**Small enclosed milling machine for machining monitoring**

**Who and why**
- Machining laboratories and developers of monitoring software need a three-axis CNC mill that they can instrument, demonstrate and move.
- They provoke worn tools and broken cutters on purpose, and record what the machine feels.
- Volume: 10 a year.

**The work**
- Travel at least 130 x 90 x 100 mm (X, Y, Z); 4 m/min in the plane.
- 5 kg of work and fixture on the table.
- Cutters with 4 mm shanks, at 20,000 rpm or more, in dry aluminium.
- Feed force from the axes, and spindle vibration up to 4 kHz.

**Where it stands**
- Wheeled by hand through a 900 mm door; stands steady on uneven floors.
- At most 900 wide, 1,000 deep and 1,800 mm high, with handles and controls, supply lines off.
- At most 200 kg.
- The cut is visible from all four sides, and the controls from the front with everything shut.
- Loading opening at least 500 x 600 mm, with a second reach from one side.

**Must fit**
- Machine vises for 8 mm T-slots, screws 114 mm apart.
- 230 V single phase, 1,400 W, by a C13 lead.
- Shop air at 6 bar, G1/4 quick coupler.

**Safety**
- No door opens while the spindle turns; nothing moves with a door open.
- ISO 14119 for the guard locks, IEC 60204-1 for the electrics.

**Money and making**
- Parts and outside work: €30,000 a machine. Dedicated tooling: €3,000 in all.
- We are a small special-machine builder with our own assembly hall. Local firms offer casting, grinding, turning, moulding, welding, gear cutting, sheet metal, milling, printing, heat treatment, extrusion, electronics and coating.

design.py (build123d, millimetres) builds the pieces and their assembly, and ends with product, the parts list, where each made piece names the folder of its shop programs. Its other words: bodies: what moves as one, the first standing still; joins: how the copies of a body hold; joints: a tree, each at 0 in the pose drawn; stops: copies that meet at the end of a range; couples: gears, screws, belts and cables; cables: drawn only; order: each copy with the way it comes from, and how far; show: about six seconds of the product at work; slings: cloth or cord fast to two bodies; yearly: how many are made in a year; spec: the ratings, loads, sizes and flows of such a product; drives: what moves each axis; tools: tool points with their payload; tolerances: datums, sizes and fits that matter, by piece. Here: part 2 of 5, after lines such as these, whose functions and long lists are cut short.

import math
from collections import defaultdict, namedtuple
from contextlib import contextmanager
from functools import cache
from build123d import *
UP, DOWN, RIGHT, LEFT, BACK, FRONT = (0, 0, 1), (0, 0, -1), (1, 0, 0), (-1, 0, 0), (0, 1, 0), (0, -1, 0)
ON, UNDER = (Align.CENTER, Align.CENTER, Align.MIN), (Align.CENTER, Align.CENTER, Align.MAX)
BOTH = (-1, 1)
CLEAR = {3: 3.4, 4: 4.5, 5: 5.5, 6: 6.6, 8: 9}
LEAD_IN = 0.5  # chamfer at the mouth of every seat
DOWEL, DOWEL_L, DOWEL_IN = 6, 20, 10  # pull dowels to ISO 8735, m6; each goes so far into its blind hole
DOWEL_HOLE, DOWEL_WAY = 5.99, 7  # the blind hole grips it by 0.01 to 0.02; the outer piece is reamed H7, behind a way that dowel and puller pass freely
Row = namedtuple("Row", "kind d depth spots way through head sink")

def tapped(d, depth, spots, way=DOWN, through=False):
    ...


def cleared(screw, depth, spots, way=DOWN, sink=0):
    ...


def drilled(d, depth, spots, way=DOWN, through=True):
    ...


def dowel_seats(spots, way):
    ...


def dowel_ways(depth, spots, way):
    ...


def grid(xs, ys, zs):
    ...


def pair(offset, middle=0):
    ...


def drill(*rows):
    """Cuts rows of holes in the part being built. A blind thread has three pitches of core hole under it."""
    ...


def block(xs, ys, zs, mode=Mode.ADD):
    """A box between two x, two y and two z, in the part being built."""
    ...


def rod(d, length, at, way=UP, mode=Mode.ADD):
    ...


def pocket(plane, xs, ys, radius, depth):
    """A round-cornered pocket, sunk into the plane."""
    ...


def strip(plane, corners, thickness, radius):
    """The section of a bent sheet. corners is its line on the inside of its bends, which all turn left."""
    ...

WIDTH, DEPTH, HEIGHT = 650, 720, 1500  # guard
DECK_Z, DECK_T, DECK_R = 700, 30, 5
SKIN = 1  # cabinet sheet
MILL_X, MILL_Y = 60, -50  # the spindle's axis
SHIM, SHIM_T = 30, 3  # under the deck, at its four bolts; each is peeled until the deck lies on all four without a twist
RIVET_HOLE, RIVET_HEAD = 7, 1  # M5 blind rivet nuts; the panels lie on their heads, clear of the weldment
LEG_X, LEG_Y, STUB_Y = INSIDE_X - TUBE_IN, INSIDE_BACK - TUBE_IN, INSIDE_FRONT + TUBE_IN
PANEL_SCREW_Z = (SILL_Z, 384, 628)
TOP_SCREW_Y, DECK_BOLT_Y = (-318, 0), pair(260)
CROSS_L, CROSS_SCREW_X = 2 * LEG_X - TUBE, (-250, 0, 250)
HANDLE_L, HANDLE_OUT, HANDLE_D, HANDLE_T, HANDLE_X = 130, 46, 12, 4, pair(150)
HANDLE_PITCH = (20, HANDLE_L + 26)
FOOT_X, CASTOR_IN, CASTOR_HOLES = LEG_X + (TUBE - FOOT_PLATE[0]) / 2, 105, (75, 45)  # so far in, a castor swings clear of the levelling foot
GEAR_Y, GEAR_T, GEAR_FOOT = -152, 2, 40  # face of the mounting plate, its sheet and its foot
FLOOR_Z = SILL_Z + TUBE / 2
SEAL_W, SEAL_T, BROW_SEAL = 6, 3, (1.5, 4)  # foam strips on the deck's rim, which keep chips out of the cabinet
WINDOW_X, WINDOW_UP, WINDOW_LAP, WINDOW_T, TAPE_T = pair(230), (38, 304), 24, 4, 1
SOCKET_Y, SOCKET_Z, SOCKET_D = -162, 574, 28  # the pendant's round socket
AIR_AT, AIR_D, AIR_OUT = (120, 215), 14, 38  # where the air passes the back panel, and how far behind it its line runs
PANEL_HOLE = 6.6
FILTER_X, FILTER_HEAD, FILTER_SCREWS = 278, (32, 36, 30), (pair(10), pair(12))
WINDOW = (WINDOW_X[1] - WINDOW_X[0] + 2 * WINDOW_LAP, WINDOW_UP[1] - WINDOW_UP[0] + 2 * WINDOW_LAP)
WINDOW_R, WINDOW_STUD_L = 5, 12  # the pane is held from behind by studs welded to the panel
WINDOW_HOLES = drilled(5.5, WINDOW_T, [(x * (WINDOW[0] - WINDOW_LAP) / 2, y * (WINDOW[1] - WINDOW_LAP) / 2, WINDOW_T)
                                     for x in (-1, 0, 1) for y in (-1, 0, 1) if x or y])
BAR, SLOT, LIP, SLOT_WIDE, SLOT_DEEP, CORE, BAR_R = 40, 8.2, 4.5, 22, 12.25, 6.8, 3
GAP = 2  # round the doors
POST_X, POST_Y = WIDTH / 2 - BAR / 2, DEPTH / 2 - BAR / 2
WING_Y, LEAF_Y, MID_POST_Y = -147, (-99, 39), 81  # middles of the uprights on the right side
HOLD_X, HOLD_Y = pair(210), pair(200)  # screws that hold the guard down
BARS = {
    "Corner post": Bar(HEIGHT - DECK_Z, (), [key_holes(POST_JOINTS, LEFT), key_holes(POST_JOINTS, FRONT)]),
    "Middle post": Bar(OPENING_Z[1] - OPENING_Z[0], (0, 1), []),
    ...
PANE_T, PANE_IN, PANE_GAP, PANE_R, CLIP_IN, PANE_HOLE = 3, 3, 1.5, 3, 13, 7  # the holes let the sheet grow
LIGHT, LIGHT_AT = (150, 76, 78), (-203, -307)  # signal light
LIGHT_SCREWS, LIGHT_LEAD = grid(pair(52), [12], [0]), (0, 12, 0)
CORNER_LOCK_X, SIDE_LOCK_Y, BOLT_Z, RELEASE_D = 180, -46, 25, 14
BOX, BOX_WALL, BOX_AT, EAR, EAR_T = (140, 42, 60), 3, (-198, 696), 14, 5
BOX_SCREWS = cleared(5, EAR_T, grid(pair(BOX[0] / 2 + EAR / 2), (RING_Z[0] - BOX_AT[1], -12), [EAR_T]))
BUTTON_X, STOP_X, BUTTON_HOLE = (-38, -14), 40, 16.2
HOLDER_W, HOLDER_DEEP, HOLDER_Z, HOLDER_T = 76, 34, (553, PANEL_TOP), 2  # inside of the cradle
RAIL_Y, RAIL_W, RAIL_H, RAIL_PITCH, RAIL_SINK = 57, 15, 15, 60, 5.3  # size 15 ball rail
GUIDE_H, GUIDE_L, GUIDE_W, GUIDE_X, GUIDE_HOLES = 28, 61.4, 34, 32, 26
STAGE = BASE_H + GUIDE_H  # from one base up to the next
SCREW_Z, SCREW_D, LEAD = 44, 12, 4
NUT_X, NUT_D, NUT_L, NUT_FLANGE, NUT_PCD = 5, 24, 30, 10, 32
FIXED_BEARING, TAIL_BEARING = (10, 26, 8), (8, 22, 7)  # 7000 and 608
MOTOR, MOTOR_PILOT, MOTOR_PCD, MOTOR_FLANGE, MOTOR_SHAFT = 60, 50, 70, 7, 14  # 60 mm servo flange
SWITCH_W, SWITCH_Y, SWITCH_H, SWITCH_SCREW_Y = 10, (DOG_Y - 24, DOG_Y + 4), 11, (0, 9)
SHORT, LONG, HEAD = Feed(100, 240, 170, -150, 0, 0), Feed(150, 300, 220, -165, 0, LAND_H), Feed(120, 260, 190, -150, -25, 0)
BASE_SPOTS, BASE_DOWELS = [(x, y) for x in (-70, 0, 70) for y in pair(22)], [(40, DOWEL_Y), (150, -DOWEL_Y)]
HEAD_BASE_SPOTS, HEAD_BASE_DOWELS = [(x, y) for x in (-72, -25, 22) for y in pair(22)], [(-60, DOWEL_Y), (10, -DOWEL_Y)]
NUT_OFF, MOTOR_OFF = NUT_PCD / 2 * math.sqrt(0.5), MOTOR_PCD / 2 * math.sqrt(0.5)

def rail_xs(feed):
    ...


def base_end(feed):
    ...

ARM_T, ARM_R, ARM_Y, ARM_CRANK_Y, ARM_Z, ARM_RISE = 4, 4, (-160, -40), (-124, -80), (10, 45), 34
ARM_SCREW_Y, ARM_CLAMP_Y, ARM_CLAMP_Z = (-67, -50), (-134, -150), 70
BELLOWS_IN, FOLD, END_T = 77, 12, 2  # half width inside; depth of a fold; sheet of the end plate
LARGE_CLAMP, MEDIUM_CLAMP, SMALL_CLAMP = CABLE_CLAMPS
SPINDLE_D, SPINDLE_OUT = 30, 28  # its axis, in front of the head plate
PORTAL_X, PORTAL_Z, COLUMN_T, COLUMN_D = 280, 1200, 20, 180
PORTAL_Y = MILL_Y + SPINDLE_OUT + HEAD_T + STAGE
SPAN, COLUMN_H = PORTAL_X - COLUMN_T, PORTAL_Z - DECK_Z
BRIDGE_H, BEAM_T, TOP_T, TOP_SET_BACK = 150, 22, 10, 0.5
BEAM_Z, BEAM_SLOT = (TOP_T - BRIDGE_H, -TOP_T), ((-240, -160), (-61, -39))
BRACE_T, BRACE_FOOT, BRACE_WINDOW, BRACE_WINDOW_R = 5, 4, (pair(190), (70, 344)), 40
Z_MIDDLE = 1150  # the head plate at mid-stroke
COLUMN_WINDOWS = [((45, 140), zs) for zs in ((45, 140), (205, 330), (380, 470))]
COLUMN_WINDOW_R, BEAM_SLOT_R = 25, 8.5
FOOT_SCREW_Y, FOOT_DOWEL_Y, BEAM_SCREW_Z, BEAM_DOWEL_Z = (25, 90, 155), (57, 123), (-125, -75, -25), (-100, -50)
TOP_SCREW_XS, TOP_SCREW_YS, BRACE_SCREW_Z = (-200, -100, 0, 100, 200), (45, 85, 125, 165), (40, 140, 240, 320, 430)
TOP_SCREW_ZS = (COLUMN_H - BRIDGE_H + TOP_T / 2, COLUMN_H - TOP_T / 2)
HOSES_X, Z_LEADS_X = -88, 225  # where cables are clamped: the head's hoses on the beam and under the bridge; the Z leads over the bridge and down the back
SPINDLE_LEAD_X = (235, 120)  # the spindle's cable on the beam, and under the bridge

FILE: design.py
BEAM_CLAMP_Z, BRIDGE_CLAMP_Y, BRACE_CLAMP_Z = (1165, 1085), 100, (1110, 830)
SHIELD_Y, SHIELD_Z, SHIELD_SCREW_Y, SHIELD_DROP = (50, 145), 186, (70, 125), 18  # chip guard
AIR_PANEL, AIR_T, AIR_SCREW_Z = ((-PORTAL_X, -110), (215, 335)), 4, (235, 315)
AIR_ROWS, REGULATOR_X, VALVE_X = (252, 298), -200, -146  # the lower row cools the spindle, the upper one blows the chips away
FLOW_AT, FLOW_SCREWS = (-128, 275), [(8, -22), (-8, 22)]  # the cooling air's flow switch, on the panel's back


def column_holes(side):
    """A column stands on z = 0 with its front edge on y = 0 and its middle plane on x = 0."""
    face = side * COLUMN_T / 2
    inward = (-side, 0, 0)
    return [cleared(8, COLUMN_T, grid([face], [BEAM_T / 2], [COLUMN_H + z for z in BEAM_SCREW_Z]), inward, sink=8),
            cleared(4, COLUMN_T, grid([face], TOP_SCREW_YS, TOP_SCREW_ZS), inward, sink=10),
            tapped(5, COLUMN_T, grid([face], SHIELD_SCREW_Y, [SHIELD_Z - SHIELD_DROP]), inward, through=True),
            dowel_ways(COLUMN_T, grid([face], [BEAM_T / 2], [COLUMN_H + z for z in BEAM_DOWEL_Z]), inward),
            dowel_seats(grid([0], FOOT_DOWEL_Y, [0]), UP), tapped(8, 20, grid([0], FOOT_SCREW_Y, [0]), UP),
            tapped(6, 17, grid([0], [COLUMN_D], BRACE_SCREW_Z), FRONT),
            *([tapped(5, 12, grid([0], [0], AIR_SCREW_Z), BACK)] if side < 0 else [])]


@cache
def make_column(side):
    with BuildPart() as column:
        block(pair(COLUMN_T / 2), (0, COLUMN_D), (0, COLUMN_H))
        for window in COLUMN_WINDOWS:
            pocket(Plane.YZ.offset(COLUMN_T / 2), *window, COLUMN_WINDOW_R, COLUMN_T)
        drill(*column_holes(side))
    return column.part


BEAM_HOLES = [tapped(6, 15, [(MILL_X - y, 0, Z_MIDDLE - PORTAL_Z + x) for x, y in HEAD_BASE_SPOTS], BACK),
              tapped(5, 10, grid((HOSES_X - MEDIUM_CLAMP.ear, SPINDLE_LEAD_X[0] - SMALL_CLAMP.ear), [0], [z - PORTAL_Z for z in BEAM_CLAMP_Z]), BACK),
              *[tapped(8, 21, grid([side * SPAN], [BEAM_T / 2], BEAM_SCREW_Z), (-side, 0, 0)) for side in BOTH],
              *[tapped(5, 13, grid(TOP_SCREW_XS, [BEAM_T / 2], [z]), way) for z, way in zip(BEAM_Z, (UP, DOWN))]]
BEAM_DOWELS = [dowel_ways(BEAM_T, [(MILL_X - y, BEAM_T, Z_MIDDLE - PORTAL_Z + x) for x, y in HEAD_BASE_DOWELS], FRONT),
               *[dowel_seats(grid([side * SPAN], [BEAM_T / 2], BEAM_DOWEL_Z), (-side, 0, 0)) for side in BOTH]]
BRACE_WAYS = drilled(2 * DOWEL_WAY, BRACE_T, [(x, BRACE_T, COLUMN_H + z) for x, _, z in BEAM_DOWELS[0].spots], FRONT)  # for long drill, reamer and puller
TOP_HOLES = [cleared(5, TOP_T, grid(TOP_SCREW_XS, [BEAM_T / 2], [0]), sink=5),
             tapped(5, TOP_T, grid((Z_LEADS_X - LARGE_CLAMP.ear, MEDIUM_CLAMP.ear - HOSES_X, SMALL_CLAMP.ear - SPINDLE_LEAD_X[1]), [BRIDGE_CLAMP_Y], [0]), through=True),
             tapped(5, 13, grid(TOP_SCREW_XS, [COLUMN_D], [-TOP_T / 2]), FRONT),
             *[tapped(4, 12, grid([side * SPAN], TOP_SCREW_YS, [-TOP_T / 2]), (-side, 0, 0)) for side in BOTH]]
BRACE_HOLES = [cleared(6, BRACE_T, grid(pair(PORTAL_X - COLUMN_T / 2), [BRACE_T], BRACE_SCREW_Z), FRONT),
               cleared(5, BRACE_T, grid(TOP_SCREW_XS, [BRACE_T], TOP_SCREW_ZS), FRONT),
               tapped(5, BRACE_T, grid([Z_LEADS_X + LARGE_CLAMP.ear], [BRACE_T], [z - DECK_Z for z in BRACE_CLAMP_Z]), FRONT, through=True)]


@cache
def make_beam():
    with BuildPart() as beam:
        block(pair(SPAN), (0, BEAM_T), BEAM_Z)
        pocket(Plane.XZ, *BEAM_SLOT, BEAM_SLOT_R, BEAM_T)
        drill(*BEAM_HOLES, *BEAM_DOWELS)
    return beam.part


@cache
def make_bridge_top():
    """The same plate, turned over, closes the box from below."""
    with BuildPart() as top:
        block(pair(SPAN), (TOP_SET_BACK, COLUMN_D), (-TOP_T, 0))
        drill(*TOP_HOLES)
    return top.part


@cache
def make_portal_back():
    with BuildPart() as back:
        block(pair(PORTAL_X), (0, BRACE_T), (BRACE_FOOT, COLUMN_H))
        fillet(back.edges().filter_by(Axis.Y), 3)
        pocket(Plane.XZ, *BRACE_WINDOW, BRACE_WINDOW_R, BRACE_T)
        drill(*BRACE_HOLES, BRACE_WAYS)
    return back.part


SHIELD_HOLES = [drilled(PANEL_HOLE, SKIN, grid([side * (SPAN - SKIN)], SHIELD_SCREW_Y, [-SHIELD_DROP]), (side, 0, 0)) for side in BOTH]
AIR_MOUNT = cleared(5, AIR_T, grid([COLUMN_T / 2 - PORTAL_X], AIR_SCREW_Z, [AIR_T]))
AIR_UNIT_HOLES = tapped(4, AIR_T, [(x + side * 9, z + side * 13, AIR_T) for x in (REGULATOR_X, VALVE_X) for z in AIR_ROWS for side in BOTH]
                        + [(FLOW_AT[0] + x, FLOW_AT[1] + z, AIR_T) for x, z in FLOW_SCREWS], through=True)


@cache
def make_chip_guard():
    x, low = SPAN - SKIN, -SHIELD_DROP - 10
    with BuildPart() as guard:
        extrude(strip(Plane.XZ.offset(-SHIELD_Y[0]), [(x, low), (x, 0), (-x, 0), (-x, low)], SKIN, SKIN), amount=SHIELD_Y[1] - SHIELD_Y[0], dir=BACK)
        drill(*SHIELD_HOLES)
    return guard.part


@cache
def make_air_panel():
    with BuildPart() as panel:
        block(*AIR_PANEL, (0, AIR_T))
        fillet(panel.edges().filter_by(Axis.Z), 4)
        drill(AIR_MOUNT, AIR_UNIT_HOLES)
    return panel.part


# Its top is z = 0
DECK_POCKETS = [((-285, -30), (-305, -140)), ((-14, 134), (-305, -216)), ((150, 285), (-305, -140)), ((-285, -30), (-124, 28)), ((150, 285), (-124, -10)),
                ((-245, -8), (150, 320)), ((8, 245), (150, 320))]
DECK_POCKET_DEEP, DECK_POCKET_R, BUSH_D = 23, 16, 40
BUSHES = {"left": (-195, 288), "middle": (-50, 288), "right": (210, 288), "saddle": (-146, -5), "air": (-250, -5)}
HOLD_SPOTS = grid(HOLD_X, pair(POST_Y), [0]) + grid(pair(POST_X), HOLD_Y, [0])
COLUMN_X, LAMP_Y, LAMP_X, BOX_LEAD_Z = pair(PORTAL_X - COLUMN_T / 2), -316, pair(170), -16
DECK_EARTH = (0, 120, -DECK_T)
DECK_COLUMN_HOLES = cleared(8, DECK_T, grid(COLUMN_X, [PORTAL_Y + y for y in FOOT_SCREW_Y], [-DECK_T]), UP, sink=12)
DECK_BOLTS = tapped(8, 20, grid(pair(LEG_X), DECK_BOLT_Y, [-DECK_T]), UP)
DECK_DOWELS = [dowel_ways(DECK_T, [(MILL_X - y, MILL_Y + x, -DECK_T) for x, y in BASE_DOWELS] + grid(COLUMN_X, [PORTAL_Y + y for y in FOOT_DOWEL_Y], [-DECK_T]), UP)]
LOOP_X, LOOP_Y = MILL_X - base_end(LONG) - ARM_T - LARGE_CLAMP.high, [MILL_Y - y for y in ARM_CLAMP_Y]  # the fixed end of the X leads' loop lies right under the moving one
DECK_HOLES = [tapped(6, 15, HOLD_SPOTS + [(MILL_X - y, MILL_Y + x, 0) for x, y in BASE_SPOTS]),
              DECK_COLUMN_HOLES, DECK_BOLTS, tapped(5, 10, grid([LOOP_X - LARGE_CLAMP.ear], LOOP_Y, [0])),
              tapped(4, 10, [*grid(LAMP_X, [LAMP_Y], [-DECK_T]), DECK_EARTH], UP),
              tapped(5, 13, [(BOX_AT[0] + x, -DEPTH / 2, BOX_AT[1] + y - DECK_Z) for x, y, _ in BOX_SCREWS.spots if y < 0], BACK),
              drilled(10, DEPTH / 2 + DECK_POCKETS[0][1][0] + 1, [(BOX_AT[0] + STOP_X, -DEPTH / 2, BOX_LEAD_Z)], BACK)]


@cache
def make_deck():
    with BuildPart() as deck:
        with BuildSketch():
            RectangleRounded(WIDTH, DEPTH, DECK_R)
            with Locations(*BUSHES.values()):
                Circle(BUSH_D / 2, mode=Mode.SUBTRACT)
        extrude(amount=-DECK_T)
        for xs, ys in DECK_POCKETS:
            pocket(Plane.XY.offset(DECK_POCKET_DEEP - DECK_T), xs, ys, DECK_POCKET_R, DECK_POCKET_DEEP)
        drill(*DECK_HOLES, *DECK_DOWELS)
    return deck.part


# ---------------------------------------------------------------- mounting plate and interface board
# The plate's face is z = 0; y is the height above the floor.
GEAR_W, GEAR_Z = 560, (FLOOR_Z + SKIN, 645)
GEAR_WINDOWS, GEAR_WINDOW_R = {"left": ((-268, -160), (566, 604)), "right": ((218, 268), (440, 600))}, 12
DRIVE, DRIVE_PITCH = (45, 150, 130), 162
DRIVE_AT = {"X": (-242, 474), "Y": (-186, 474), "Z": (-186, 279)}
SPINDLE_DRIVE, SPINDLE_DRIVE_AT = (140, 120, 130), (128, 325)
DIN_RAILS = [("Short DIN rail", -55, 603), ("Long DIN rail", 28, 468), ("Short DIN rail", -55, 298)]
MAINS_RAIL = ("Long DIN rail", 28, 411)  # on the plate's back, where the supply has free air above and below
DIN_L = {"Long DIN rail": 356, "Short DIN rail": 190}
DUCT, DUCT_AT = (190, 40, 60), (-55, 384)
BOARD, BOARD_T, BOARD_AT, BOARD_HOLES, STANDOFF = (60, 100), 1.6, (-246, 270), (50, 90), 8
EARTH_BAR, EARTH_AT, EARTH_PITCH, WASHER_T = (190, 10, 12), (150, 200), 176, 0.5
CLINCH = {3: (4.2, 6.3, 1.5), 4: (5.4, 7.9, 2)}  # self-clinching nuts: shank and its hole, body, height
GEAR_TOP_HOLES = drilled(PANEL_HOLE, GEAR_T, grid(CROSS_SCREW_X, [PANEL_SCREW_Z[2]], [0]))
GEAR_FOOT_HOLES = drilled(PANEL_HOLE, GEAR_T, grid(CROSS_SCREW_X, [GEAR_Z[0] + GEAR_T], [GEAR_FOOT / 2]), FRONT)
DRIVE_SCREWS = [(x, y, 0) for x, z in DRIVE_AT.values() for y in pair(DRIVE_PITCH / 2, z)] + grid(pair(50, SPINDLE_DRIVE_AT[0]), pair(SPINDLE_DRIVE[1] / 2 + 6, SPINDLE_DRIVE_AT[1]), [0])
DIN_SCREWS, MAINS_RAIL_SCREWS = ([(x, z, 0) for name, middle, z in rails for x in pair(DIN_L[name] / 2 - 10, middle)] for rails in (DIN_RAILS, [MAINS_RAIL]))
DUCT_SCREWS = grid(pair(75, DUCT_AT[0]), [DUCT_AT[1]], [0])
BOARD_SCREWS = grid(pair(BOARD_HOLES[0] / 2, BOARD_AT[0]), pair(BOARD_HOLES[1] / 2, BOARD_AT[1]), [0])
GEAR_NUTS = {4: DRIVE_SCREWS + DIN_SCREWS + DUCT_SCREWS, 3: BOARD_SCREWS}
EARTH_HOLES = cleared(4, GEAR_T, grid(pair(EARTH_PITCH / 2, EARTH_AT[0]), [EARTH_AT[1]], [0]))


@cache
def make_mounting_plate():
    with BuildPart() as plate:
        foot = GEAR_Z[0] + GEAR_T
        extrude(strip(Plane.YZ, [(foot, GEAR_FOOT - 6), (foot, 0), (GEAR_Z[1], 0)], GEAR_T, GEAR_T), amount=GEAR_W / 2, both=True)
        for xs, ys in GEAR_WINDOWS.values():
            pocket(Plane.XY, xs, ys, GEAR_WINDOW_R, GEAR_T)
        drill(GEAR_TOP_HOLES, GEAR_FOOT_HOLES, EARTH_HOLES, *[drilled(CLINCH[d][0], GEAR_T, spots) for d, spots in (*GEAR_NUTS.items(), (4, MAINS_RAIL_SCREWS))])
    return plate.part


@cache
def make_interface_board():
    with BuildPart() as board:
        Box(*BOARD, BOARD_T, align=ON)
        with GridLocations(*BOARD_HOLES, 2, 2):
            Hole(1.6)
    return board.part


# ---------------------------------------------------------------- standard parts
HEADS = {"Cap": {3: (5.5, 3, 2.5), 4: (7, 4, 3), 5: (8.5, 5, 4), 6: (10, 6, 5), 8: (13, 8, 6)},  # across, high, key
         "Button": {4: (7.6, 2.2, 2.5), 5: (9.5, 2.75, 3), 8: (14, 4.4, 5)}, "Countersunk": {4: (8.96, 2.48, 2.5), 5: (11.2, 3.1, 3)}}
PATCHED = {("Button", 4, 8), ("Button", 5, 10), ("Button", 5, 16), ("Button", 8, 20)}  # a nylon patch keeps these tight, as they clamp thin walls
STANDARDS = {"Cap": "ISO4762", "Button": "ISO7380", "Countersunk": "ISO10642"}


@cache
def make_screw(kind, d, length):
    across, high, key = HEADS[kind][d]
    tip, top = min(0.12 * d, 0.6), 0 if kind == "Countersunk" else high
    with BuildPart() as screw:
        with BuildSketch(Plane.XZ):
            with BuildLine():
                shank = [(0, top), (0, -length), (d / 2 - tip, -length), (d / 2, tip - length)]
                if kind == "Cap":
                    Polyline(*shank, (d / 2, 0), (across / 2, 0), (across / 2, 0.9 * high), (across / 2 - 0.1 * high, high), close=True)
                elif kind == "Button":
                    Polyline((0.2 * across, high), *shank, (d / 2, 0), (across / 2, 0), (across / 2, 0.15 * high))
                    RadiusArc((across / 2, 0.15 * high), (0.2 * across, high), -0.55 * across)
                else:
                    Polyline(*shank, (d / 2, -high), (across / 2, 0), close=True)
            make_face()
        revolve(axis=Axis.Z)
        with BuildSketch(Plane.XY.offset(top)):
            RegularPolygon(key / 2, 6, major_radius=False)
        extrude(amount=-0.55 * high, mode=Mode.SUBTRACT)
    return screw.part


DOWEL_THREAD = tapped(4, 6, [(0, 0, DOWEL_L)])


@cache
def make_dowel():
    with BuildPart() as dowel:
        Cylinder(DOWEL / 2, DOWEL_L, align=ON)
        chamfer(dowel.edges().filter_by(GeomType.CIRCLE), 0.6)
        drill(DOWEL_THREAD)
    return dowel.part


@cache
def make_ring(bore, outside, width):
    """A bearing's ring, a stop ring, a washer or a circlip."""
    with BuildPart() as ring:
        Cylinder(outside / 2, width, align=ON)
        Hole(bore / 2)
    return ring.part


@cache
def make_fixed_bearing(outer):
    """Its back, with the outer ring's broad shoulder, is at z = 0."""
    bore, outside, width = FIXED_BEARING
    with BuildPart() as ring:
        Cylinder(outside / 2 if outer else 7.55, width, align=ON)
        Hole(7.6 if outer else bore / 2)
        with Locations((0, 0, width / 2)):
            Torus((bore + outside) / 4, 2.4 if outer else 2.45, mode=Mode.ADD if outer else Mode.SUBTRACT)
        if outer:
            rod(outside - 3, 1, (0, 0, width), DOWN, Mode.SUBTRACT)
    return ring.part


@cache
def make_tail_bearing(outer):
    bore, outside, width = TAIL_BEARING
    with BuildPart() as ring:
        Cylinder(outside / 2 if outer else 6.25, width, align=ON)
        Hole(6.3 if outer else bore / 2)
        with Locations((0, 0, width / 2)):
            Torus((bore + outside) / 4, 2 if outer else 2.05, mode=Mode.ADD if outer else Mode.SUBTRACT)
    return ring.part


@cache
def make_hexagon_nut(d, flats, high):
    with BuildPart() as nut:
        with BuildSketch():
            RegularPolygon(flats / 2, 6, major_radius=False)
            Circle(d / 2, mode=Mode.SUBTRACT)
        extrude(amount=high)
    return nut.part


@cache
def make_self_locking_nut():  # ISO 10511, M4
    with BuildPart() as nut:
        add(make_hexagon_nut(4, 7, 3.2))
        rod(6.6, 5, (0, 0, 0))
        Hole(2)
    return nut.part


@cache
def make_clinch_stud():
    with BuildPart() as stud:
        rod(4, 10, (0, 0, 0))
        chamfer(stud.edges().group_by(Axis.Z)[-1], 0.45)
    return stud.part


@cache
def make_rivet_nut():
    with BuildPart() as nut:
        rod(10, RIVET_HEAD, (0, 0, 0))
        rod(RIVET_HOLE, 12, (0, 0, 0), DOWN)
        Hole(2.5)
        rod(5.6, 6.5 + RIVET_HEAD, (0, 0, RIVET_HEAD), DOWN, Mode.SUBTRACT)
    return nut.part


@cache
def make_clinch_nut(d):
    shank, body, high = CLINCH[d]
    with BuildPart() as nut:
        rod(body, high, (0, 0, 0))
        rod(shank, 0.9, (0, 0, 0), DOWN)
        Hole(d / 2)
    return nut.part


STUD_FLANGE, STUD_NECK = 1, 2


@cache
def make_weld_stud(length):  # ISO 13918 PT
    with BuildPart() as stud:
        rod(5.5, STUD_FLANGE, (0, 0, 0))
        chamfer(stud.edges().group_by(Axis.Z)[-1], 0.25)
        rod(3.5, STUD_NECK, (0, 0, 0))
        rod(4, length - STUD_NECK, (0, 0, STUD_NECK))
        chamfer(stud.edges().group_by(Axis.Z)[-1], 0.4)
    return stud.part


@cache
def make_slot_nut():
    with BuildPart() as nut:
        Cylinder(7.5, 4, align=UNDER)
        Box(SLOT - 0.4, 20, 20, mode=Mode.INTERSECT)
        Cylinder(SLOT / 2 - 0.2, 1.5, align=ON)
        Hole(2.5)
    return nut.part


@cache
def make_table_nut():  # DIN 508, for an 8 mm slot
    with BuildPart() as nut:
        Box(13, 13, 6, align=UNDER)
        Box(13, 7.7, 4, align=ON)
        Hole(3)
    return nut.part


@cache
def make_standoff():
    with BuildPart() as standoff:
        with BuildSketch():
            RegularPolygon(2.75, 6, major_radius=False)
        extrude(amount=STANDOFF)
        rod(3, 6, (0, 0, 0), DOWN)
        rod(3, 7, (0, 0, STANDOFF), DOWN, Mode.SUBTRACT)
    return standoff.part


# ---------------------------------------------------------------- bought fittings of cabinet and guard
FOOT_H, CASTOR_H, WHEEL_D, WHEEL_W, TRAIL, CASTOR_T = 130, 100, 75, 32, 30, 3
WHEEL_AT = (TRAIL, 0, WHEEL_D / 2 - CASTOR_H)
HINGE_L, HINGE_T, HINGE_LEAF, HINGE_SCREW = 64, 5, 38, (BAR / 2 + GAP / 2, 17)
PULL_L, PULL_OUT, PULL_D, PULL_SCREW = 90, 40, 10, 62
CLIP_BOSS, CLIP_THREAD = PANE_IN + PANE_T, 15
CLIP_L, CLIP_ARC, CLIP_RIB, CLIP_SUNK = 42, (52, 47), 1.5, 2.5  # corner clip: its legs; centre and radius of its hollow edge; its ribs
FOOT_PILLAR, FOOT_HEXAGON = (22, 56), (24, 18)  # across, high


@cache
def make_levelling_foot():
    with BuildPart() as foot:
        with BuildSketch(Plane.XZ):
            Polygon((0, 0), (28, 0), (28, 4), (24, 9), (6, 14), (6, FOOT_H), (0, FOOT_H), align=None)
        revolve(axis=Axis.Z)
        rod(*FOOT_PILLAR, (0, 0, 0))
        with BuildSketch(Plane.XY.offset(FOOT_PILLAR[1])):
            RegularPolygon(FOOT_HEXAGON[0] / 2, 6, major_radius=False)
        extrude(amount=FOOT_HEXAGON[1])
    return foot.part


@cache
def make_castor_plate():
    with BuildPart() as plate:
        with BuildSketch():
            RectangleRounded(95, 64, 6)
            with GridLocations(*CASTOR_HOLES, 2, 2):
                Circle(CLEAR[8] / 2, mode=Mode.SUBTRACT)
        extrude(amount=-CASTOR_T)
        rod(44, 10, (0, 0, 0), DOWN)
        rod(10, 19, (0, 0, 0), DOWN)
        rod(16, 3, (0, 0, -19), DOWN)
    return plate.part


@cache
def make_castor_fork():
    with BuildPart() as fork:
        with BuildSketch(Plane.XZ):
            with Locations((0, -20)):
                Rectangle(40, 12)
            with Locations(WHEEL_AT[::2]):
                Circle(9)
            make_hull()
        extrude(amount=WHEEL_W / 2 + 5, both=True)
        block(pair(50), pair(WHEEL_W / 2 + 2), (-CASTOR_H, -18.95), Mode.SUBTRACT)
        rod(46, 6, (0, 0, -10.05), DOWN)
        rod(10.1, 20, (0, 0, 0), DOWN, Mode.SUBTRACT)
        rod(8, WHEEL_W + 16, (TRAIL, -WHEEL_W / 2 - 8, WHEEL_AT[2]), BACK)
    return fork.part


@cache
def make_castor_wheel():
    with BuildPart() as wheel:
        rod(WHEEL_D, WHEEL_W, (0, -WHEEL_W / 2, 0), BACK)
        fillet(wheel.edges().filter_by(GeomType.CIRCLE), 4)
        rod(20, WHEEL_W + 3.8, (0, -WHEEL_W / 2 - 1.9, 0), BACK)
        rod(8.1, WHEEL_W + 4, (0, -WHEEL_W / 2 - 2, 0), BACK, Mode.SUBTRACT)
    return wheel.part


HANDLE_HOLES = cleared(5, HANDLE_T, grid(pair(HANDLE_PITCH[0] / 2), pair(HANDLE_PITCH[1] / 2), [HANDLE_T]))


@cache
def make_lifting_handle():
    with BuildPart() as handle:
        with BuildLine():
            FilletPolyline((0, -HANDLE_L / 2, 1), (0, -HANDLE_L / 2, HANDLE_OUT), (0, HANDLE_L / 2, HANDLE_OUT), (0, HANDLE_L / 2, 1), radius=16)
        with BuildSketch(Plane.XY.offset(1)):
            with Locations((0, -HANDLE_L / 2)):
                Circle(HANDLE_D / 2)
        sweep()
        with BuildSketch():
            with Locations(*grid([0], pair((HANDLE_L + 13) / 2), [0])):
                RectangleRounded(34, 29, 4)
        extrude(amount=HANDLE_T)
        drill(HANDLE_HOLES)
    return handle.part


@cache
def make_window_tape():
    with BuildPart() as tape:
        with BuildSketch():
            RectangleRounded(*WINDOW, WINDOW_R)
            Rectangle(WINDOW[0] - 2 * WINDOW_LAP + 2, WINDOW[1] - 2 * WINDOW_LAP + 2, mode=Mode.SUBTRACT)
        extrude(amount=TAPE_T)
        drill(WINDOW_HOLES._replace(d=7))
    return tape.part


@cache
def make_deck_seal():
    with BuildPart() as seal:
        with BuildSketch():
            RectangleRounded(WIDTH, DEPTH, DECK_R)
            with Locations((0, -SEAL_W)):
                Rectangle(WIDTH - 2 * SEAL_W, DEPTH, mode=Mode.SUBTRACT)
        extrude(amount=-SEAL_T)
    return seal.part


@cache
def make_brow_seal():
    with BuildPart() as seal:
        block(pair(WIDTH / 2 - DECK_R), (-BROW_SEAL[0], 0), (0, BROW_SEAL[1]))
    return seal.part


@cache
def make_shim():
    with BuildPart() as shim:
        Box(SHIM, SHIM, SHIM_T, align=ON)
        Hole(CLEAR[8] / 2)
    return shim.part


@cache
def make_filter_mat():
    with BuildPart() as mat:
        Box(240, 64, 8, align=UNDER)
    return mat.part


@cache
def make_deck_gland():
    web = DECK_T - DECK_POCKET_DEEP
    with BuildPart() as gland:
        rod(BUSH_D + 8, 3, (0, 0, 0))
        rod(BUSH_D + 4, 12, (0, 0, 0))
        rod(BUSH_D - 0.4, web + 3, (0, 0, 0), DOWN)
        block(pair(BUSH_D / 2 + 0.6), pair(3), (-web - 3, -web - 0.05))  # barbs
        Hole(BUSH_D / 2 - 2)
    return gland.part


@cache
def make_edging(window):
    wide, high = (b - a for a, b in GEAR_WINDOWS[window])
    with BuildPart() as edging:
        for more, thick in ((3, 1.5), (-0.2, -GEAR_T - 2)):
            with BuildSketch():
                RectangleRounded(wide + 2 * more, high + 2 * more, GEAR_WINDOW_R + more)
            extrude(amount=thick)
        block(pair(8), pair(high / 2 + 0.6), (-GEAR_T - 2, -GEAR_T - 0.05))  # barbs
        pocket(Plane.XY.offset(1.5), pair(wide / 2 - 1.5), pair(high / 2 - 1.5), GEAR_WINDOW_R - 1.5, GEAR_T + 3.5)
    return edging.part


CABLE_CLIP_UP = 6  # its eye, off the profile


@cache
def make_cable_clip():
    with BuildPart() as clip:
        Box(14, 10, 2 * CABLE_CLIP_UP, align=ON)
        Box(SLOT, 10, LIP, align=UNDER)  # tongue, sprung in the slot
        rod(5.5, 10, (0, -5, CABLE_CLIP_UP), BACK, Mode.SUBTRACT)
    return clip.part


BAND_W, BAND_T = 14, 2


def clamp_ear(size):
    return cleared(5, BAND_T, [(size.ear, 0, BAND_T)])


@cache
def make_cable_clamp(size):
    with BuildPart() as clamp:
        rod(2 * size.high, BAND_W, (0, -BAND_W / 2, size.high), BACK)
        block((0, size.ear + 6), pair(BAND_W / 2), (0, BAND_T))
        rod(size.eye, BAND_W, (0, -BAND_W / 2, size.high), BACK, Mode.SUBTRACT)
        drill(clamp_ear(size))
    return clamp.part


@cache
def make_end_cap():
    with BuildPart() as cap:
        with BuildSketch():
            RectangleRounded(BAR, BAR, BAR_R)
        extrude(amount=3)
        for side in BOTH:  # tongues, sprung in two slots
            block((side * (BAR / 2 - SLOT_DEEP), side * (BAR / 2 - LIP)), pair(SLOT / 2), (-8, 0))
    return cap.part


def clip_boss(x):
    rod(13, BAR / 2 - CLIP_BOSS, (x, CLIP_IN, -CLIP_BOSS), DOWN)
    rod(5, CLIP_THREAD, (x, CLIP_IN, -CLIP_BOSS), DOWN, Mode.SUBTRACT)


@cache
def make_corner_clip():
    with BuildPart() as clip:
        with BuildSketch(Plane.XY.offset(-BAR / 2)):
            Rectangle(CLIP_L, CLIP_L, align=Align.MIN)
            with Locations((CLIP_ARC[0], CLIP_ARC[0])):
                Circle(CLIP_ARC[1], mode=Mode.SUBTRACT)
        extrude(amount=SLOT / 2, both=True)
        for side in BOTH:  # both faces are sunk between the rim and a curved rib
            with BuildSketch(Plane.XY.offset(side * SLOT / 2 - BAR / 2)):
                with Locations((CLIP_RIB, CLIP_RIB)):
                    Rectangle(CLIP_L - 2 * CLIP_RIB, CLIP_L - 2 * CLIP_RIB, align=Align.MIN)
                with Locations((CLIP_ARC[0], CLIP_ARC[0])):
                    Circle(CLIP_ARC[1] + 4 * CLIP_RIB, mode=Mode.SUBTRACT)
                with BuildLine():
                    groove = CenterArc((CLIP_ARC[0], CLIP_ARC[0]), CLIP_ARC[1] + 2 * CLIP_RIB, 202, 46, mode=Mode.PRIVATE)
                SlotArc(groove, 2 * CLIP_RIB)
            extrude(amount=-side * CLIP_SUNK, mode=Mode.SUBTRACT)
        block((10, 34), (-4, 0), pair(SLOT / 2, -BAR / 2))  # tongues, sprung in the slots
        block((-4, 0), (10, 34), pair(SLOT / 2, -BAR / 2))
        clip_boss(CLIP_IN)
    return clip.part


@cache
def make_edge_clip():
    with BuildPart() as clip:
        block(pair(10), (-4, CLIP_IN + 7), pair(SLOT / 2, -BAR / 2))
        block(pair(13), (0, 3), pair(8, -BAR / 2))
        clip_boss(0)
    return clip.part


@cache
def make_hinge_leaf(fixed):
    """The pin stands on the z axis; the leaves' backs are at y = HINGE_T."""
    side, third = (-1 if fixed else 1), HINGE_L / 6
    with BuildPart() as leaf:
        block((side * (HINGE_T + 0.3), side * HINGE_LEAF), (0, HINGE_T), pair(HINGE_L / 2))
        fillet(leaf.edges().filter_by(Axis.Y).group_by(Axis.X)[0 if fixed else -1], 5)
        for low, high in ([(-HINGE_L / 2, -third), (third, HINGE_L / 2)] if fixed else [pair(third - 0.05)]):
            rod(2 * HINGE_T - 0.2, high - low, (0, 0, low))
            block((0, side * (HINGE_T + 1)), (0, HINGE_T), (low, high))
        rod(5 if fixed else 5.1, HINGE_L, (0, 0, -HINGE_L / 2), UP, Mode.ADD if fixed else Mode.SUBTRACT)
        with Locations(*[Plane((side * HINGE_SCREW[0], 0, z), z_dir=FRONT) for z in pair(HINGE_SCREW[1])]):
            CounterSinkHole(CLEAR[5] / 2, HEADS["Countersunk"][5][0] / 2, HINGE_T, 90)
    return leaf.part


@cache
def make_door_pull():
    with BuildPart() as pull:
        with BuildLine():
            FilletPolyline((0, -PULL_L / 2, 1), (0, -PULL_L / 2, PULL_OUT), (0, PULL_L / 2, PULL_OUT), (0, PULL_L / 2, 1), radius=14)
        with BuildSketch(Plane.XY.offset(1)):
            with Locations((0, -PULL_L / 2)):
                Circle(PULL_D / 2)
        sweep()
        with BuildSketch():
            with Locations(*grid([0], pair((PULL_SCREW + PULL_L / 2) / 2), [0])):
                SlotCenterToCenter(PULL_SCREW - PULL_L / 2, 18, rotation=90)
        extrude(amount=3)
        drill(cleared(5, 3, grid([0], pair(PULL_SCREW), [3])))
    return pull.part


# Locks and stops stand on the inside of the guard's bars, with z inward and the door toward -y
FITTING_T, FITTING_WEB, LOCK_PITCH, BUFFER_PITCH = 12, 3, 36, 20
LOCK_W, LOCK_Y, LOCK_T, LOCK_MOUTH = 64, (-54, 18), 44, (52, 8)  # the mouth is wide, as the tongue comes in on an arc
TONGUE_Y, TONGUE = -BAR - GAP, (18, 4, 36)
BOLT_W, BOLT_T, BOLT_L, BOLT_TIP, BOLT_LIFT = 8, 10, 30, TONGUE_Y - LOCK_MOUTH[1] / 2, 12
BOLT_RAMP = (7, 8.5)  # rise and run; the tongue lifts the bolt by it, so a door also shuts without power
BUFFER_W, BUFFER_Y, BUFFER_T = 36, (-37, -25), 4


def fitting_holes(pitch, top):
    return cleared(5, top, grid(pair(pitch / 2), [0], [top]), sink=top - FITTING_WEB)

@cache
def make_door_switch():
    """A guard lock: a spring holds its bolt in the door's tongue, and a solenoid or the triangular key of its release draws it back."""
    with BuildPart() as switch:
        block(pair(LOCK_W / 2), pair(LOCK_Y[1]), (0, FITTING_T))
        block(pair(LOCK_W / 2), LOCK_Y, (FITTING_T, LOCK_T))
        block(pair(LOCK_MOUTH[0] / 2), pair(LOCK_MOUTH[1] / 2, TONGUE_Y), (FITTING_T, TONGUE[2] + 4), Mode.SUBTRACT)
        block(pair(BOLT_W / 2 + 0.05), (BOLT_TIP, BOLT_TIP + BOLT_L + BOLT_LIFT), pair(BOLT_T / 2 + 0.05, BOLT_Z), Mode.SUBTRACT)
        with BuildSketch(Plane((0, LOCK_Y[1], BOLT_Z), RIGHT, BACK)):
            Circle(RELEASE_D / 2)
            Circle(RELEASE_D / 2 - 1.5, mode=Mode.SUBTRACT)
            RegularPolygon(3.5, 3)
        extrude(amount=BAR / 2 + PANE_T - LOCK_Y[1])
        drill(fitting_holes(LOCK_PITCH, LOCK_T))
    return switch.part


@cache
def make_lock_bolt():
    with BuildPart() as bolt:
        with BuildSketch(Plane.YZ):
            with Locations((BOLT_TIP, BOLT_Z - BOLT_T / 2)):
                Polygon((BOLT_RAMP[0], 0), (BOLT_L, 0), (BOLT_L, BOLT_T), (0, BOLT_T), (0, BOLT_RAMP[1]), align=None)
        extrude(amount=BOLT_W / 2, both=True)
    return bolt.part


@cache
def make_door_target():
    wide, thick, reach = TONGUE
    with BuildPart() as target:
        block(pair(wide / 2), pair(thick / 2), (0, reach))
        chamfer(target.edges().group_by(Axis.Z)[-1], 1.5)
        block(pair(LOCK_PITCH / 2 + 8), pair(10), (0, FITTING_WEB))
        block(pair(BOLT_W / 2 + 1), pair(thick / 2), pair(BOLT_T / 2 + 0.5, BOLT_Z), Mode.SUBTRACT)
        drill(cleared(5, FITTING_WEB, grid(pair(LOCK_PITCH / 2), [0], [FITTING_WEB])))
    return target.part


@cache
def make_door_stop():
    with BuildPart() as stop:
        block(pair(BUFFER_W / 2), pair(10), (0, FITTING_T))
        block(pair(BUFFER_W / 2), (BUFFER_Y[0], 0), (BUFFER_T, FITTING_T))
        drill(fitting_holes(BUFFER_PITCH, FITTING_T))
    return stop.part


@cache
def make_door_buffer():
    with BuildPart() as buffer:
        block(pair(BUFFER_W / 2 - 3), BUFFER_Y, (0, BUFFER_T))
    return buffer.part


@cache
def make_door_seal():
    """It snaps into the slot of the corner door's last stile; its lip shuts the gap to the side door, on the inside where that swings clear."""
    lip_x, gap = BAR_R - BAR / 2, LEAF_Y[0] - WING_Y - BAR
    with BuildPart() as seal:
        for xs, ys in (((lip_x, SLOT), (0, 2)), ((lip_x, lip_x + 2), (0, gap)), (pair(SLOT / 2 - 0.1), (-LIP - 2, 0)), (pair(SLOT / 2 + 0.6), (-LIP - 2, -LIP - 0.05))):
            block(xs, ys, (0, BARS["Door stile"].length))
    return seal.part


LENS_X, LENS_L, LIGHT_FLOOR, LIGHT_DEEP = (-29, 11, 51), 40, 9, 8
LENS_SEAM, LENS_RIBS = 20, (30, 36, 42, 48)


def light_arch(length, low):
    with BuildSketch(Plane.YZ) as arch:
        with Locations((0, (low + LIGHT[2]) / 2)):
            Rectangle(LIGHT[1], LIGHT[2] - low)
        fillet(arch.vertices().group_by(Axis.Y)[-1], 28)
    extrude(arch.sketch, amount=length / 2, both=True)


@cache
def make_light_body():
    with BuildPart() as body:
        light_arch(LIGHT[0], 0)
        block((LENS_X[0] - LENS_L / 2, LENS_X[2] + LENS_L / 2), pair(LIGHT[1] / 2), (LIGHT_FLOOR, LIGHT[2]), Mode.SUBTRACT)
        drill(drilled(4, LIGHT_DEEP, LIGHT_SCREWS, UP), drilled(5.4, LIGHT_DEEP, [LIGHT_LEAD], UP), drilled(5, 1, [(LIGHT[0] / 2, 14, 52)], LEFT))
    return body.part


@cache
def make_light_lens():
    with BuildPart() as lens:
        light_arch(LENS_L - 0.6, LIGHT_FLOOR)
        for heights, wide in (([LENS_SEAM], 1.5), (LENS_RIBS, 0.6)):
            with Locations(*grid([0], pair(LIGHT[1] / 2), heights)):
                Box(LENS_L, wide, wide, mode=Mode.SUBTRACT)
    return lens.part


def panel_stem(deep):
    """The 16 mm barrel of a button, with the barbs of its lock."""
    rod(BUTTON_HOLE - 0.2, deep, (0, 0, 0), DOWN)
    block(pair(BUTTON_HOLE / 2 + 0.6), pair(2), (-BOX_WALL - 3, -BOX_WALL - 0.05))


@cache
def make_push_button():
    with BuildPart() as button:
        Box(22, 22, 4, align=ON)
        Box(18, 18, 8, align=ON)
        fillet(button.edges().filter_by(Axis.Z), 1.5)
        panel_stem(26)
    return button.part


@cache
def make_stop_collar():
    with BuildPart() as collar:
        rod(36, 2, (0, 0, 0))
        rod(22, 10, (0, 0, 0))
        panel_stem(30)
    return collar.part


@cache
def make_stop_mushroom():
    with BuildPart() as head:
        rod(30, 13, (0, 0, 14))
        fillet(head.edges().group_by(Axis.Z)[-1], 6)
        rod(13, 4, (0, 0, 10))
    return head.part


PENDANT, PENDANT_DIAL_Y, PENDANT_LEAD_Z, PENDANT_MAGNET = (72, 135, 32), 38, 22, (pair(20), (60, 110), (0, 3))


@cache
def make_pendant():
    with BuildPart() as pendant:
        block(pair(PENDANT[0] / 2), (0, PENDANT[1]), (0, PENDANT[2]))
        fillet(pendant.edges().filter_by(Axis.Z), 8)
        fillet(pendant.edges().filter_by(Axis.X).group_by(Axis.Y)[0].sort_by(Axis.Z)[0], HOLDER_T + 1)
        for x in pair(17):  # axis and step selectors
            rod(22, 8, (x, 92, PENDANT[2]))
            block(pair(2.5, x), pair(10, 92), (PENDANT[2], PENDANT[2] + 16))
        rod(16, 8, (0, 119, PENDANT[2]))
        rod(22, 11, (0, 119, PENDANT[2] + 8))
        with Locations(Plane((0, 0, PENDANT_LEAD_Z), z_dir=FRONT)):
            Cone(8, 4.5, 60, align=ON)
        block(*PENDANT_MAGNET, Mode.SUBTRACT)
        rod(8.1, 14, (0, PENDANT_DIAL_Y, PENDANT[2]), DOWN, Mode.SUBTRACT)
        rod(16.2, 3.1, (0, PENDANT_DIAL_Y, PENDANT[2] - 11.95), DOWN, Mode.SUBTRACT)
    return pendant.part


@cache
def make_pendant_magnet():
    with BuildPart() as magnet:
        block(*PENDANT_MAGNET)
    return magnet.part


@cache
def make_pendant_dial():
    with BuildPart() as dial:
        rod(60, 6, (0, 0, 0))
        rod(46, 18, (0, 0, 0))
        with Locations((0, 0, 6)):
            with PolarLocations(24, 12):
                Cylinder(2.5, 12, align=ON, mode=Mode.SUBTRACT)
        rod(9, 34, (0, 14, 0))
        rod(8, 12, (0, 0, 0), DOWN)
        rod(16, 3, (0, 0, -12), DOWN)  # the encoder's disc
    return dial.part


@cache
def make_round_socket():
    with BuildPart() as socket:
        rod(44, 4, (0, 0, 0))
        rod(SOCKET_D, 20, (0, 0, 0), DOWN)
        block(pair(SOCKET_D / 2 + 0.7), pair(2), (-SKIN - 3, -SKIN - 0.05))
    return socket.part


ROUND_PLUG_L = 92


@cache
def make_round_plug():
    with BuildPart() as plug:
        with BuildSketch(Plane.XZ):
            Polygon((0, 4), (19, 4), (19, 26), (15, 28), (15, 48), (10, 52), (10, 62), (7, 64), (5, ROUND_PLUG_L), (0, ROUND_PLUG_L), align=None)
        revolve(axis=Axis.Z)
    return plug.part


AIR_STEM, AIR_THREAD, AIR_TUBE, ELBOW_L = 24, 10, 8, 24
PIPE_THREAD, PIPE_PITCH, PIPE_NIPPLE, PIPE_BORE = 13.16, 1.337, 8, 7  # G1/4, ISO 228
FILTER_BOWL, COUPLER_L, FITTING_L = (28, 60), 56, 18
BRANCH_L, BRANCH_PORTS, GAUGE_PORT = 28, pair(6.5), (12, 0, -10)


@cache
def make_air_inlet():
    """A bulkhead elbow: a push-in port outside, an M10 x 1 port inside."""
    with BuildPart() as inlet:
        with BuildSketch():
            RegularPolygon(9.5, 6, major_radius=False)
        extrude(amount=6)
        rod(16, AIR_OUT + 8, (0, 0, 0))
        rod(AIR_D, AIR_STEM, (0, 0, 0), DOWN)
        rod(15, ELBOW_L, (0, 0, AIR_OUT), LEFT)
        rod(9, AIR_OUT + AIR_STEM + 5, (0, 0, -AIR_STEM), UP, Mode.SUBTRACT)
        rod(AIR_THREAD, 11, (0, 0, -AIR_STEM), UP, Mode.SUBTRACT)
        rod(AIR_TUBE, ELBOW_L, (0, 0, AIR_OUT), LEFT, Mode.SUBTRACT)
    return inlet.part


FILTER_PORTS = [((side * FILTER_HEAD[0] / 2, 0, 0), (-side, 0, 0)) for side in BOTH]
FILTER_TAPS = tapped(4, 8, grid(*FILTER_SCREWS, [FILTER_HEAD[2] / 2]))


@cache
def make_air_filter():
    with BuildPart() as housing:
        rod(*FILTER_BOWL, (0, 0, -FILTER_HEAD[2] / 2), DOWN)
        fillet(housing.edges().group_by(Axis.Z)[0], 8)
        rod(10, 12, (0, 0, -FILTER_HEAD[2] / 2 - FILTER_BOWL[1]), DOWN)  # drain
        Box(*FILTER_HEAD)
        rod(AIR_TUBE, FILTER_HEAD[0], *FILTER_PORTS[0], Mode.SUBTRACT)
        for mouth, way in FILTER_PORTS:
            rod(PIPE_THREAD, PIPE_NIPPLE + 2, mouth, way, Mode.SUBTRACT)
        drill(FILTER_TAPS)
    return housing.part


def pipe_nipple(d, length):
    """The body of a fitting, with its hexagon and its G1/4 nipple."""
    with BuildSketch() as hexagon:
        RegularPolygon(8.5, 6, major_radius=False)
    extrude(hexagon.sketch, amount=12)
    rod(d, length, (0, 0, 0))
    rod(PIPE_THREAD, PIPE_NIPPLE, (0, 0, 0), DOWN)
    rod(PIPE_BORE, length + PIPE_NIPPLE, (0, 0, length), DOWN, Mode.SUBTRACT)


@cache
def make_air_coupler():
    with BuildPart() as coupler:
        rod(21, 24, (0, 0, COUPLER_L - 12), DOWN)  # sleeve
        pipe_nipple(16, COUPLER_L)
        rod(10, 40, (0, 0, COUPLER_L), DOWN, Mode.SUBTRACT)
    return coupler.part


@cache
def make_tube_fitting():
    with BuildPart() as fitting:
        pipe_nipple(14, FITTING_L)
        rod(AIR_TUBE, FITTING_L, (0, 0, 0), UP, Mode.SUBTRACT)
    return fitting.part


PRESSURE_SWITCH_L = 34


@cache
def make_pressure_switch():
    with BuildPart() as switch:
        with BuildSketch():
            RegularPolygon(7, 6, major_radius=False)
        extrude(amount=8)
        rod(13, PRESSURE_SWITCH_L, (0, 0, 0))
        rod(5, 5, (0, 0, 0), DOWN)
    return switch.part


@cache
def make_air_branch():
    with BuildPart() as branch:
        with BuildSketch():
            SlotCenterToCenter(2 * BRANCH_PORTS[1], 14, rotation=90)
        extrude(amount=-BRANCH_L)
        rod(AIR_THREAD, 10, (0, 0, 0))
        rod(10, GAUGE_PORT[0], GAUGE_PORT, LEFT)
        rod(5, GAUGE_PORT[0], GAUGE_PORT, LEFT, Mode.SUBTRACT)
        rod(6.5, 18, (0, 0, 10), DOWN, Mode.SUBTRACT)
        block(pair(3.3), BRANCH_PORTS, (-14, -6), Mode.SUBTRACT)
        drill(drilled(8, BRANCH_L - 6, grid([0], BRANCH_PORTS, [-BRANCH_L]), UP, through=False))
    return branch.part


# ---------------------------------------------------------------- bought parts of the axes
JOURNAL_L, DRIVE_END, COUPLING_X, COUPLING_L, LOCK_NUT_L = 30, (8, 15), 33, 35, 8
SERVO_L, BRAKE_L, ENCODER_L, PLUG_BOSS = 75, 35, 25, 10
SPINDLE_L, SPINDLE_TOP, NOSE_L, TOOL_L = 196, 22, 24, 22  # the top stands so far above the head plate's middle
NOSE_Z, NOSE_BACK, NOSE_THREAD, TOOL_D = -SPINDLE_L - NOSE_L, 5, 14, 4  # the nose takes the hexagon nut for ER11: M14 x 0.75, ISO 15488
NOSE_COLLAR, NOSE_FLATS = (16, 7.5), 13  # a spanner on these flats holds the rotor while the collet nut is tightened
COOLING_PORT, RECEPTACLE = (-SPINDLE_D / 2 - 5, 0, -7), (12, 0, 14)  # the air's push-in port; the foot of the angled socket's thread
COLLET_D, COLLET_L, COLLET_FRONT, COLLET_NECK = 11.5, 18, 2.6, 4
PLUG_L = 16


def rail_section(play):
    wide, waist = RAIL_W / 2 + play, 5.5 + play
    half = [(wide, -play), (wide, 6.75), (waist, 8.7), (waist, 10.2), (wide, 12), (wide, 14.25 + play), (wide - 0.75, RAIL_H + play)]
    with BuildSketch(Plane.YZ) as section:
        Polygon(*half, *[(-y, z) for y, z in half[::-1]], align=None)
    return section.sketch


def rail_holes(feed):
    return Row("drill", CLEAR[4], RAIL_H, grid(rail_xs(feed), [0], [RAIL_H]), DOWN, True, 7.5, RAIL_SINK)


@cache
def make_rail(feed):
    with BuildPart() as rail:
        extrude(rail_section(0), amount=feed.rail / 2, both=True)
        drill(rail_holes(feed))
    return rail.part


GUIDE_TAPS = tapped(4, 6, grid(pair(GUIDE_HOLES / 2), pair(GUIDE_HOLES / 2), [GUIDE_H]), through=True)


@cache
def make_guide_block():
    with BuildPart() as guide:
        block(pair(19.7), pair(GUIDE_W / 2), (4.3, GUIDE_H))
        block(pair(GUIDE_L / 2), pair(GUIDE_W / 2 - 0.5), (4.3, GUIDE_H - 1.2))  # end caps and wipers
        extrude(rail_section(0.05), amount=GUIDE_L, both=True, mode=Mode.SUBTRACT)
        drill(GUIDE_TAPS)
    return guide.part


@cache
def make_ball_screw(feed):
    """The shoulder for the fixed bearings is at z = 0, the drive end above it."""
    with BuildPart() as screw:
        rod(SCREW_D, feed.thread, (0, 0, 0), DOWN)
        rod(FIXED_BEARING[0], JOURNAL_L, (0, 0, 0))
        rod(DRIVE_END[0], DRIVE_END[1], (0, 0, JOURNAL_L))
        rod(TAIL_BEARING[0], TAIL_BEARING[2], (0, 0, -feed.thread), DOWN)
        rod(7.6, 0.9, (0, 0, -feed.thread - TAIL_BEARING[2]), DOWN)  # circlip groove
        rod(TAIL_BEARING[0], 2.1, (0, 0, -feed.thread - TAIL_BEARING[2] - 0.9), DOWN)
        ends = screw.edges().filter_by(GeomType.CIRCLE).sort_by(Axis.Z)
        chamfer([ends[0], ends[-1]], LEAD_IN)
    return screw.part


NUT_HOLES = cleared(4, NUT_FLANGE, grid(pair(NUT_OFF), pair(NUT_OFF), [-NUT_FLANGE]), UP)


@cache
def make_ball_nut():
    with BuildPart() as nut:
        rod(40, NUT_FLANGE, (0, 0, 0), DOWN)
        Box(40, 30, 2 * NUT_FLANGE, mode=Mode.INTERSECT)
        rod(NUT_D - 0.02, NUT_L, (0, 0, 0))
        chamfer(nut.edges().group_by(Axis.Z)[-1], 0.8)
        Hole(SCREW_D / 2 + 0.05)
        drill(NUT_HOLES)
    return nut.part


@cache
def make_lock_nut():
    with BuildPart() as nut:
        rod(17, LOCK_NUT_L, (0, 0, 0))
        Box(15, 15, 2 * LOCK_NUT_L, mode=Mode.INTERSECT)
        Hole(FIXED_BEARING[0] / 2)
    return nut.part


@cache
def make_coupling():
    with BuildPart() as coupling:
        rod(26, COUPLING_L, (0, 0, 0))
        for z, length in ((0, 12), (14.5, 6), (COUPLING_L - 12, 12)):  # hubs and spacer, with the disc packs between them
            rod(32, length, (0, 0, z))
        rod(DRIVE_END[0], COUPLING_L / 2, (0, 0, 0), UP, Mode.SUBTRACT)
        rod(MOTOR_SHAFT, COUPLING_L / 2, (0, 0, COUPLING_L), DOWN, Mode.SUBTRACT)
        drill(drilled(6, 12, grid([11], [16], (6, COUPLING_L - 6)), FRONT))  # clamp screws
    return coupling.part


# In the cabinet each circuit has its own plug. The sockets at mains voltage have a blade across them, which keeps every smaller plug out.
Connector = namedtuple("Connector", "wide high key blade sold finish")
PLUGS = {
    "Plug": Connector(14, 10, 0, True, "keyed latching mains plug, three poles, 10 A 250 V, coding A", "#3c4a52 plastic"),
    "Motor plug": Connector(14, 10, 4, True, "keyed latching motor plug with earth contact, 10 A 250 V, coding B", "black plastic"),
    "Phase plug": Connector(14, 10, -4, True, "keyed latching plug for the spindle's three phases and earth, 10 A 250 V, coding C", "black plastic"),
    "Hall plug": Connector(13, 6, 4, False, "shielded latching plug for Hall sensors, five poles, 5 V", "dark grey plastic"),
    "Supply plug": Connector(9, 7, 2, False, "keyed latching plug, two poles, 24 V 4 A", "#3d5a8c plastic"),
    "Safety plug": Connector(9, 7, -2, False, "keyed latching plug for safe torque off, four poles with twin entries, 24 V", "#c9a94a plastic"),
    "Encoder plug": Connector(13, 6, -4, False, "shielded latching encoder plug, six poles", "dark grey plastic"),
    "Network plug": Connector(11.8, 8.2, 0, False, "shielded RJ45 plug, IEC 60603-7, category 5e", "#c9d6b8 plastic"),
    "USB plug": Connector(12.3, 4.8, 3, False, "USB type A plug", "black plastic"),
    "Display plug": Connector(16.4, 5, 5, False, "latching DisplayPort plug", "black plastic"),
}


def plug_socket(kind, plane):
    """A keyed socket with a ledge for the plug's latch, in the part being built."""
    wide, high, key, blade, *_ = PLUGS[kind]
    with Locations(plane):
        Box(wide, high, 8, align=UNDER, mode=Mode.SUBTRACT)
        block(pair(wide / 2 + 0.7), pair(high / 4 + 0.2), (-7, -5), Mode.SUBTRACT)
        block(pair(1.5, key), (0, high / 2 + 1), (-8, 0), Mode.SUBTRACT)
        if blade:
            block(pair(0.6), (-high / 2, high / 2 - 2), (-8, 0))


@cache
def make_plug(kind):
    wide, high, key, blade, *_ = PLUGS[kind]
    with BuildPart() as plug:
        Box(wide + 4, high + 5, PLUG_L, align=ON)
        chamfer(plug.edges().group_by(Axis.Z)[-1], 2)
        Box(wide - 0.2, high - 0.2, 7.8, align=UNDER)
        block(pair(wide / 2 + 0.5), pair(high / 4), (-6.8, -5.05))
        block(pair(1.4, key), (0, high / 2 + 0.9), (-7.8, 0))
        if blade:
            block(pair(0.8), (-high / 2, high / 2 - 1.8), (-7.8, 0), Mode.SUBTRACT)
    return plug.part


Sealed = namedtuple("Sealed", "thread nut length key grams sold")
SEALED_PLUGS = {
    "Sealed motor plug": Sealed(12, 17, 44, 0, 28, "screw-locked round plug M12 x 1, S-coded to IEC 61076-2-111, three poles and earth, 12 A 630 V, shielded, IP67"),
    "Sealed encoder plug": Sealed(12, 15, 44, 45, 20, "screw-locked round plug M12 x 1, A-coded to IEC 61076-2-101, eight poles, shielded, IP67"),
    "Sealed brake plug": Sealed(8, 11, 34, 0, 8, "screw-locked round plug M8 x 1 to IEC 61076-2-104, three poles, 24 V 4 A, IP67"),
    "Spindle plug": Sealed(17, 22, 48, 0, 55, "screw-locked hybrid plug M17 x 1, nine poles: three phases and earth, 14 A 630 V, and five signal contacts in their own shield, IP67"),
}
SOCKET_L, SOCKET_WALL, SOCKET_NECK = 10, 1.5, 2  # the nut stops so far from the socket's foot


def sealed_socket(kind, plane):
    """A threaded socket with its key, in the part being built."""
    size = SEALED_PLUGS[kind]
    bore = size.thread - 2 * SOCKET_WALL
    with Locations(Location(plane) * Rot(Z=size.key)):
        rod(size.thread, SOCKET_L, (0, 0, 0))
        rod(bore, SOCKET_L, (0, 0, SOCKET_NECK), UP, Mode.SUBTRACT)
        block((bore / 2 - 0.8, bore / 2 + 0.5), pair(0.6), (0, SOCKET_L))


@cache
def make_sealed_plug(kind):
    size = SEALED_PLUGS[kind]
    insert, nut_l = size.thread - 2 * SOCKET_WALL - 0.2, SOCKET_L + 3
    with BuildPart() as plug:
        rod(size.nut - 2, size.length - SOCKET_L, (0, 0, SOCKET_L))
        chamfer(plug.edges().group_by(Axis.Z)[-1], 2)
        rod(size.nut, nut_l, (0, 0, SOCKET_NECK))
        rod(size.thread, SOCKET_L, (0, 0, 0), UP, Mode.SUBTRACT)
        rod(insert, SOCKET_L, (0, 0, SOCKET_NECK + 0.5))
        block((insert / 2 - 0.9, insert / 2), pair(0.8), (0, SOCKET_L), Mode.SUBTRACT)
    return plug.part


def servo_socket(z):
    return Plane((0, MOTOR / 2 + PLUG_BOSS, z), RIGHT, BACK)


def servo_body(low, high, kind, socket_z):
    with BuildSketch(Plane.XY.offset(low)) as section:
        Rectangle(MOTOR, MOTOR)
        chamfer(section.vertices(), 18)
    extrude(section.sketch, amount=high - low)
    block(pair(11), (0, MOTOR / 2 + PLUG_BOSS), pair(10, socket_z))
    sealed_socket(kind, servo_socket(socket_z))


MOTOR_HOLES = cleared(5, MOTOR_FLANGE, grid(pair(MOTOR_OFF), pair(MOTOR_OFF), [MOTOR_FLANGE]))
POWER_SOCKET_Z = 45


@cache
def make_servo_case():
    with BuildPart() as case:
        with BuildSketch():
            RectangleRounded(MOTOR, MOTOR, 4)
        extrude(amount=MOTOR_FLANGE)
        rod(MOTOR_PILOT - 0.03, 3, (0, 0, 0), DOWN)
        servo_body(MOTOR_FLANGE, SERVO_L, "Sealed motor plug", POWER_SOCKET_Z)
        rod(MOTOR_SHAFT + 0.1, 70, (0, 0, -3), UP, Mode.SUBTRACT)
        rod(30.4, 40.1, (0, 0, 14.95), UP, Mode.SUBTRACT)
        drill(MOTOR_HOLES)
    return case.part


@cache
def make_servo_rotor():
    with BuildPart() as rotor:
        rod(MOTOR_SHAFT, 95, (0, 0, -30))
        chamfer(rotor.edges().group_by(Axis.Z)[0], LEAD_IN)
        rod(30, 40, (0, 0, 15))
    return rotor.part


@cache
def make_servo_end(length, kind):
    """The brake or the encoder on a motor's rear."""
    with BuildPart() as end:
        servo_body(0, length, kind, length / 2)
    return end.part


SWITCH_HOLES = cleared(3, SWITCH_H, grid([0], SWITCH_SCREW_Y, [SWITCH_H]), sink=4)


@cache
def make_limit_switch():
    with BuildPart() as switch:
        block(pair(SWITCH_W / 2), SWITCH_Y, (0, SWITCH_H))
        drill(SWITCH_HOLES)
    return switch.part


@cache
def make_bellows(length, folds, low):
    """A folded cover, open below, between two stiff end frames."""
    wall, frame = 0.6, 1.5
    pitch = (length - 2 * frame) / folds

    def arch(x, out):
        with BuildSketch(Plane.YZ.offset(x)) as section:
            with Locations((0, (low + STAGE + out) / 2)):
                Rectangle(2 * (BELLOWS_IN + out), STAGE + out - low)
        return section.sketch

    with BuildPart() as cover:
        for thin, mode in ((0, Mode.ADD), (wall, Mode.SUBTRACT)):
            loft([arch(frame + i * pitch / 2, (FOLD if i % 2 == 0 else 1 + wall) - thin) for i in range(2 * folds + 1)], ruled=True, mode=mode)
        for x in (0, length - frame):
            extrude(arch(x, FOLD), amount=frame)
            extrude(arch(x, 1), amount=frame, mode=Mode.SUBTRACT)
    return cover.part


SPINDLE_SOCKET = Plane(RECEPTACLE, UP, RIGHT)  # phases, earth and Hall sensors


@cache
def make_spindle_case():
    with BuildPart() as case:
        rod(SPINDLE_D - 0.02, SPINDLE_L, (0, 0, 0), DOWN)
        chamfer(case.edges().filter_by(GeomType.CIRCLE), 1.5)
        rod(2 * RECEPTACLE[0] - 2, RECEPTACLE[0] + RECEPTACLE[2], (0, 0, 0))
        fillet(case.edges().group_by(Axis.Z)[-1], 2)
        rod(19, RECEPTACLE[0], RECEPTACLE, LEFT)
        sealed_socket("Spindle plug", SPINDLE_SOCKET)
        rod(8, 8, COOLING_PORT, RIGHT)
        rod(4, 8, COOLING_PORT, RIGHT, Mode.SUBTRACT)
        rod(12.1, 150, (0, 0, -SPINDLE_L), UP, Mode.SUBTRACT)
        rod(16.4, 60.1, (0, 0, -120.05), UP, Mode.SUBTRACT)
    return case.part
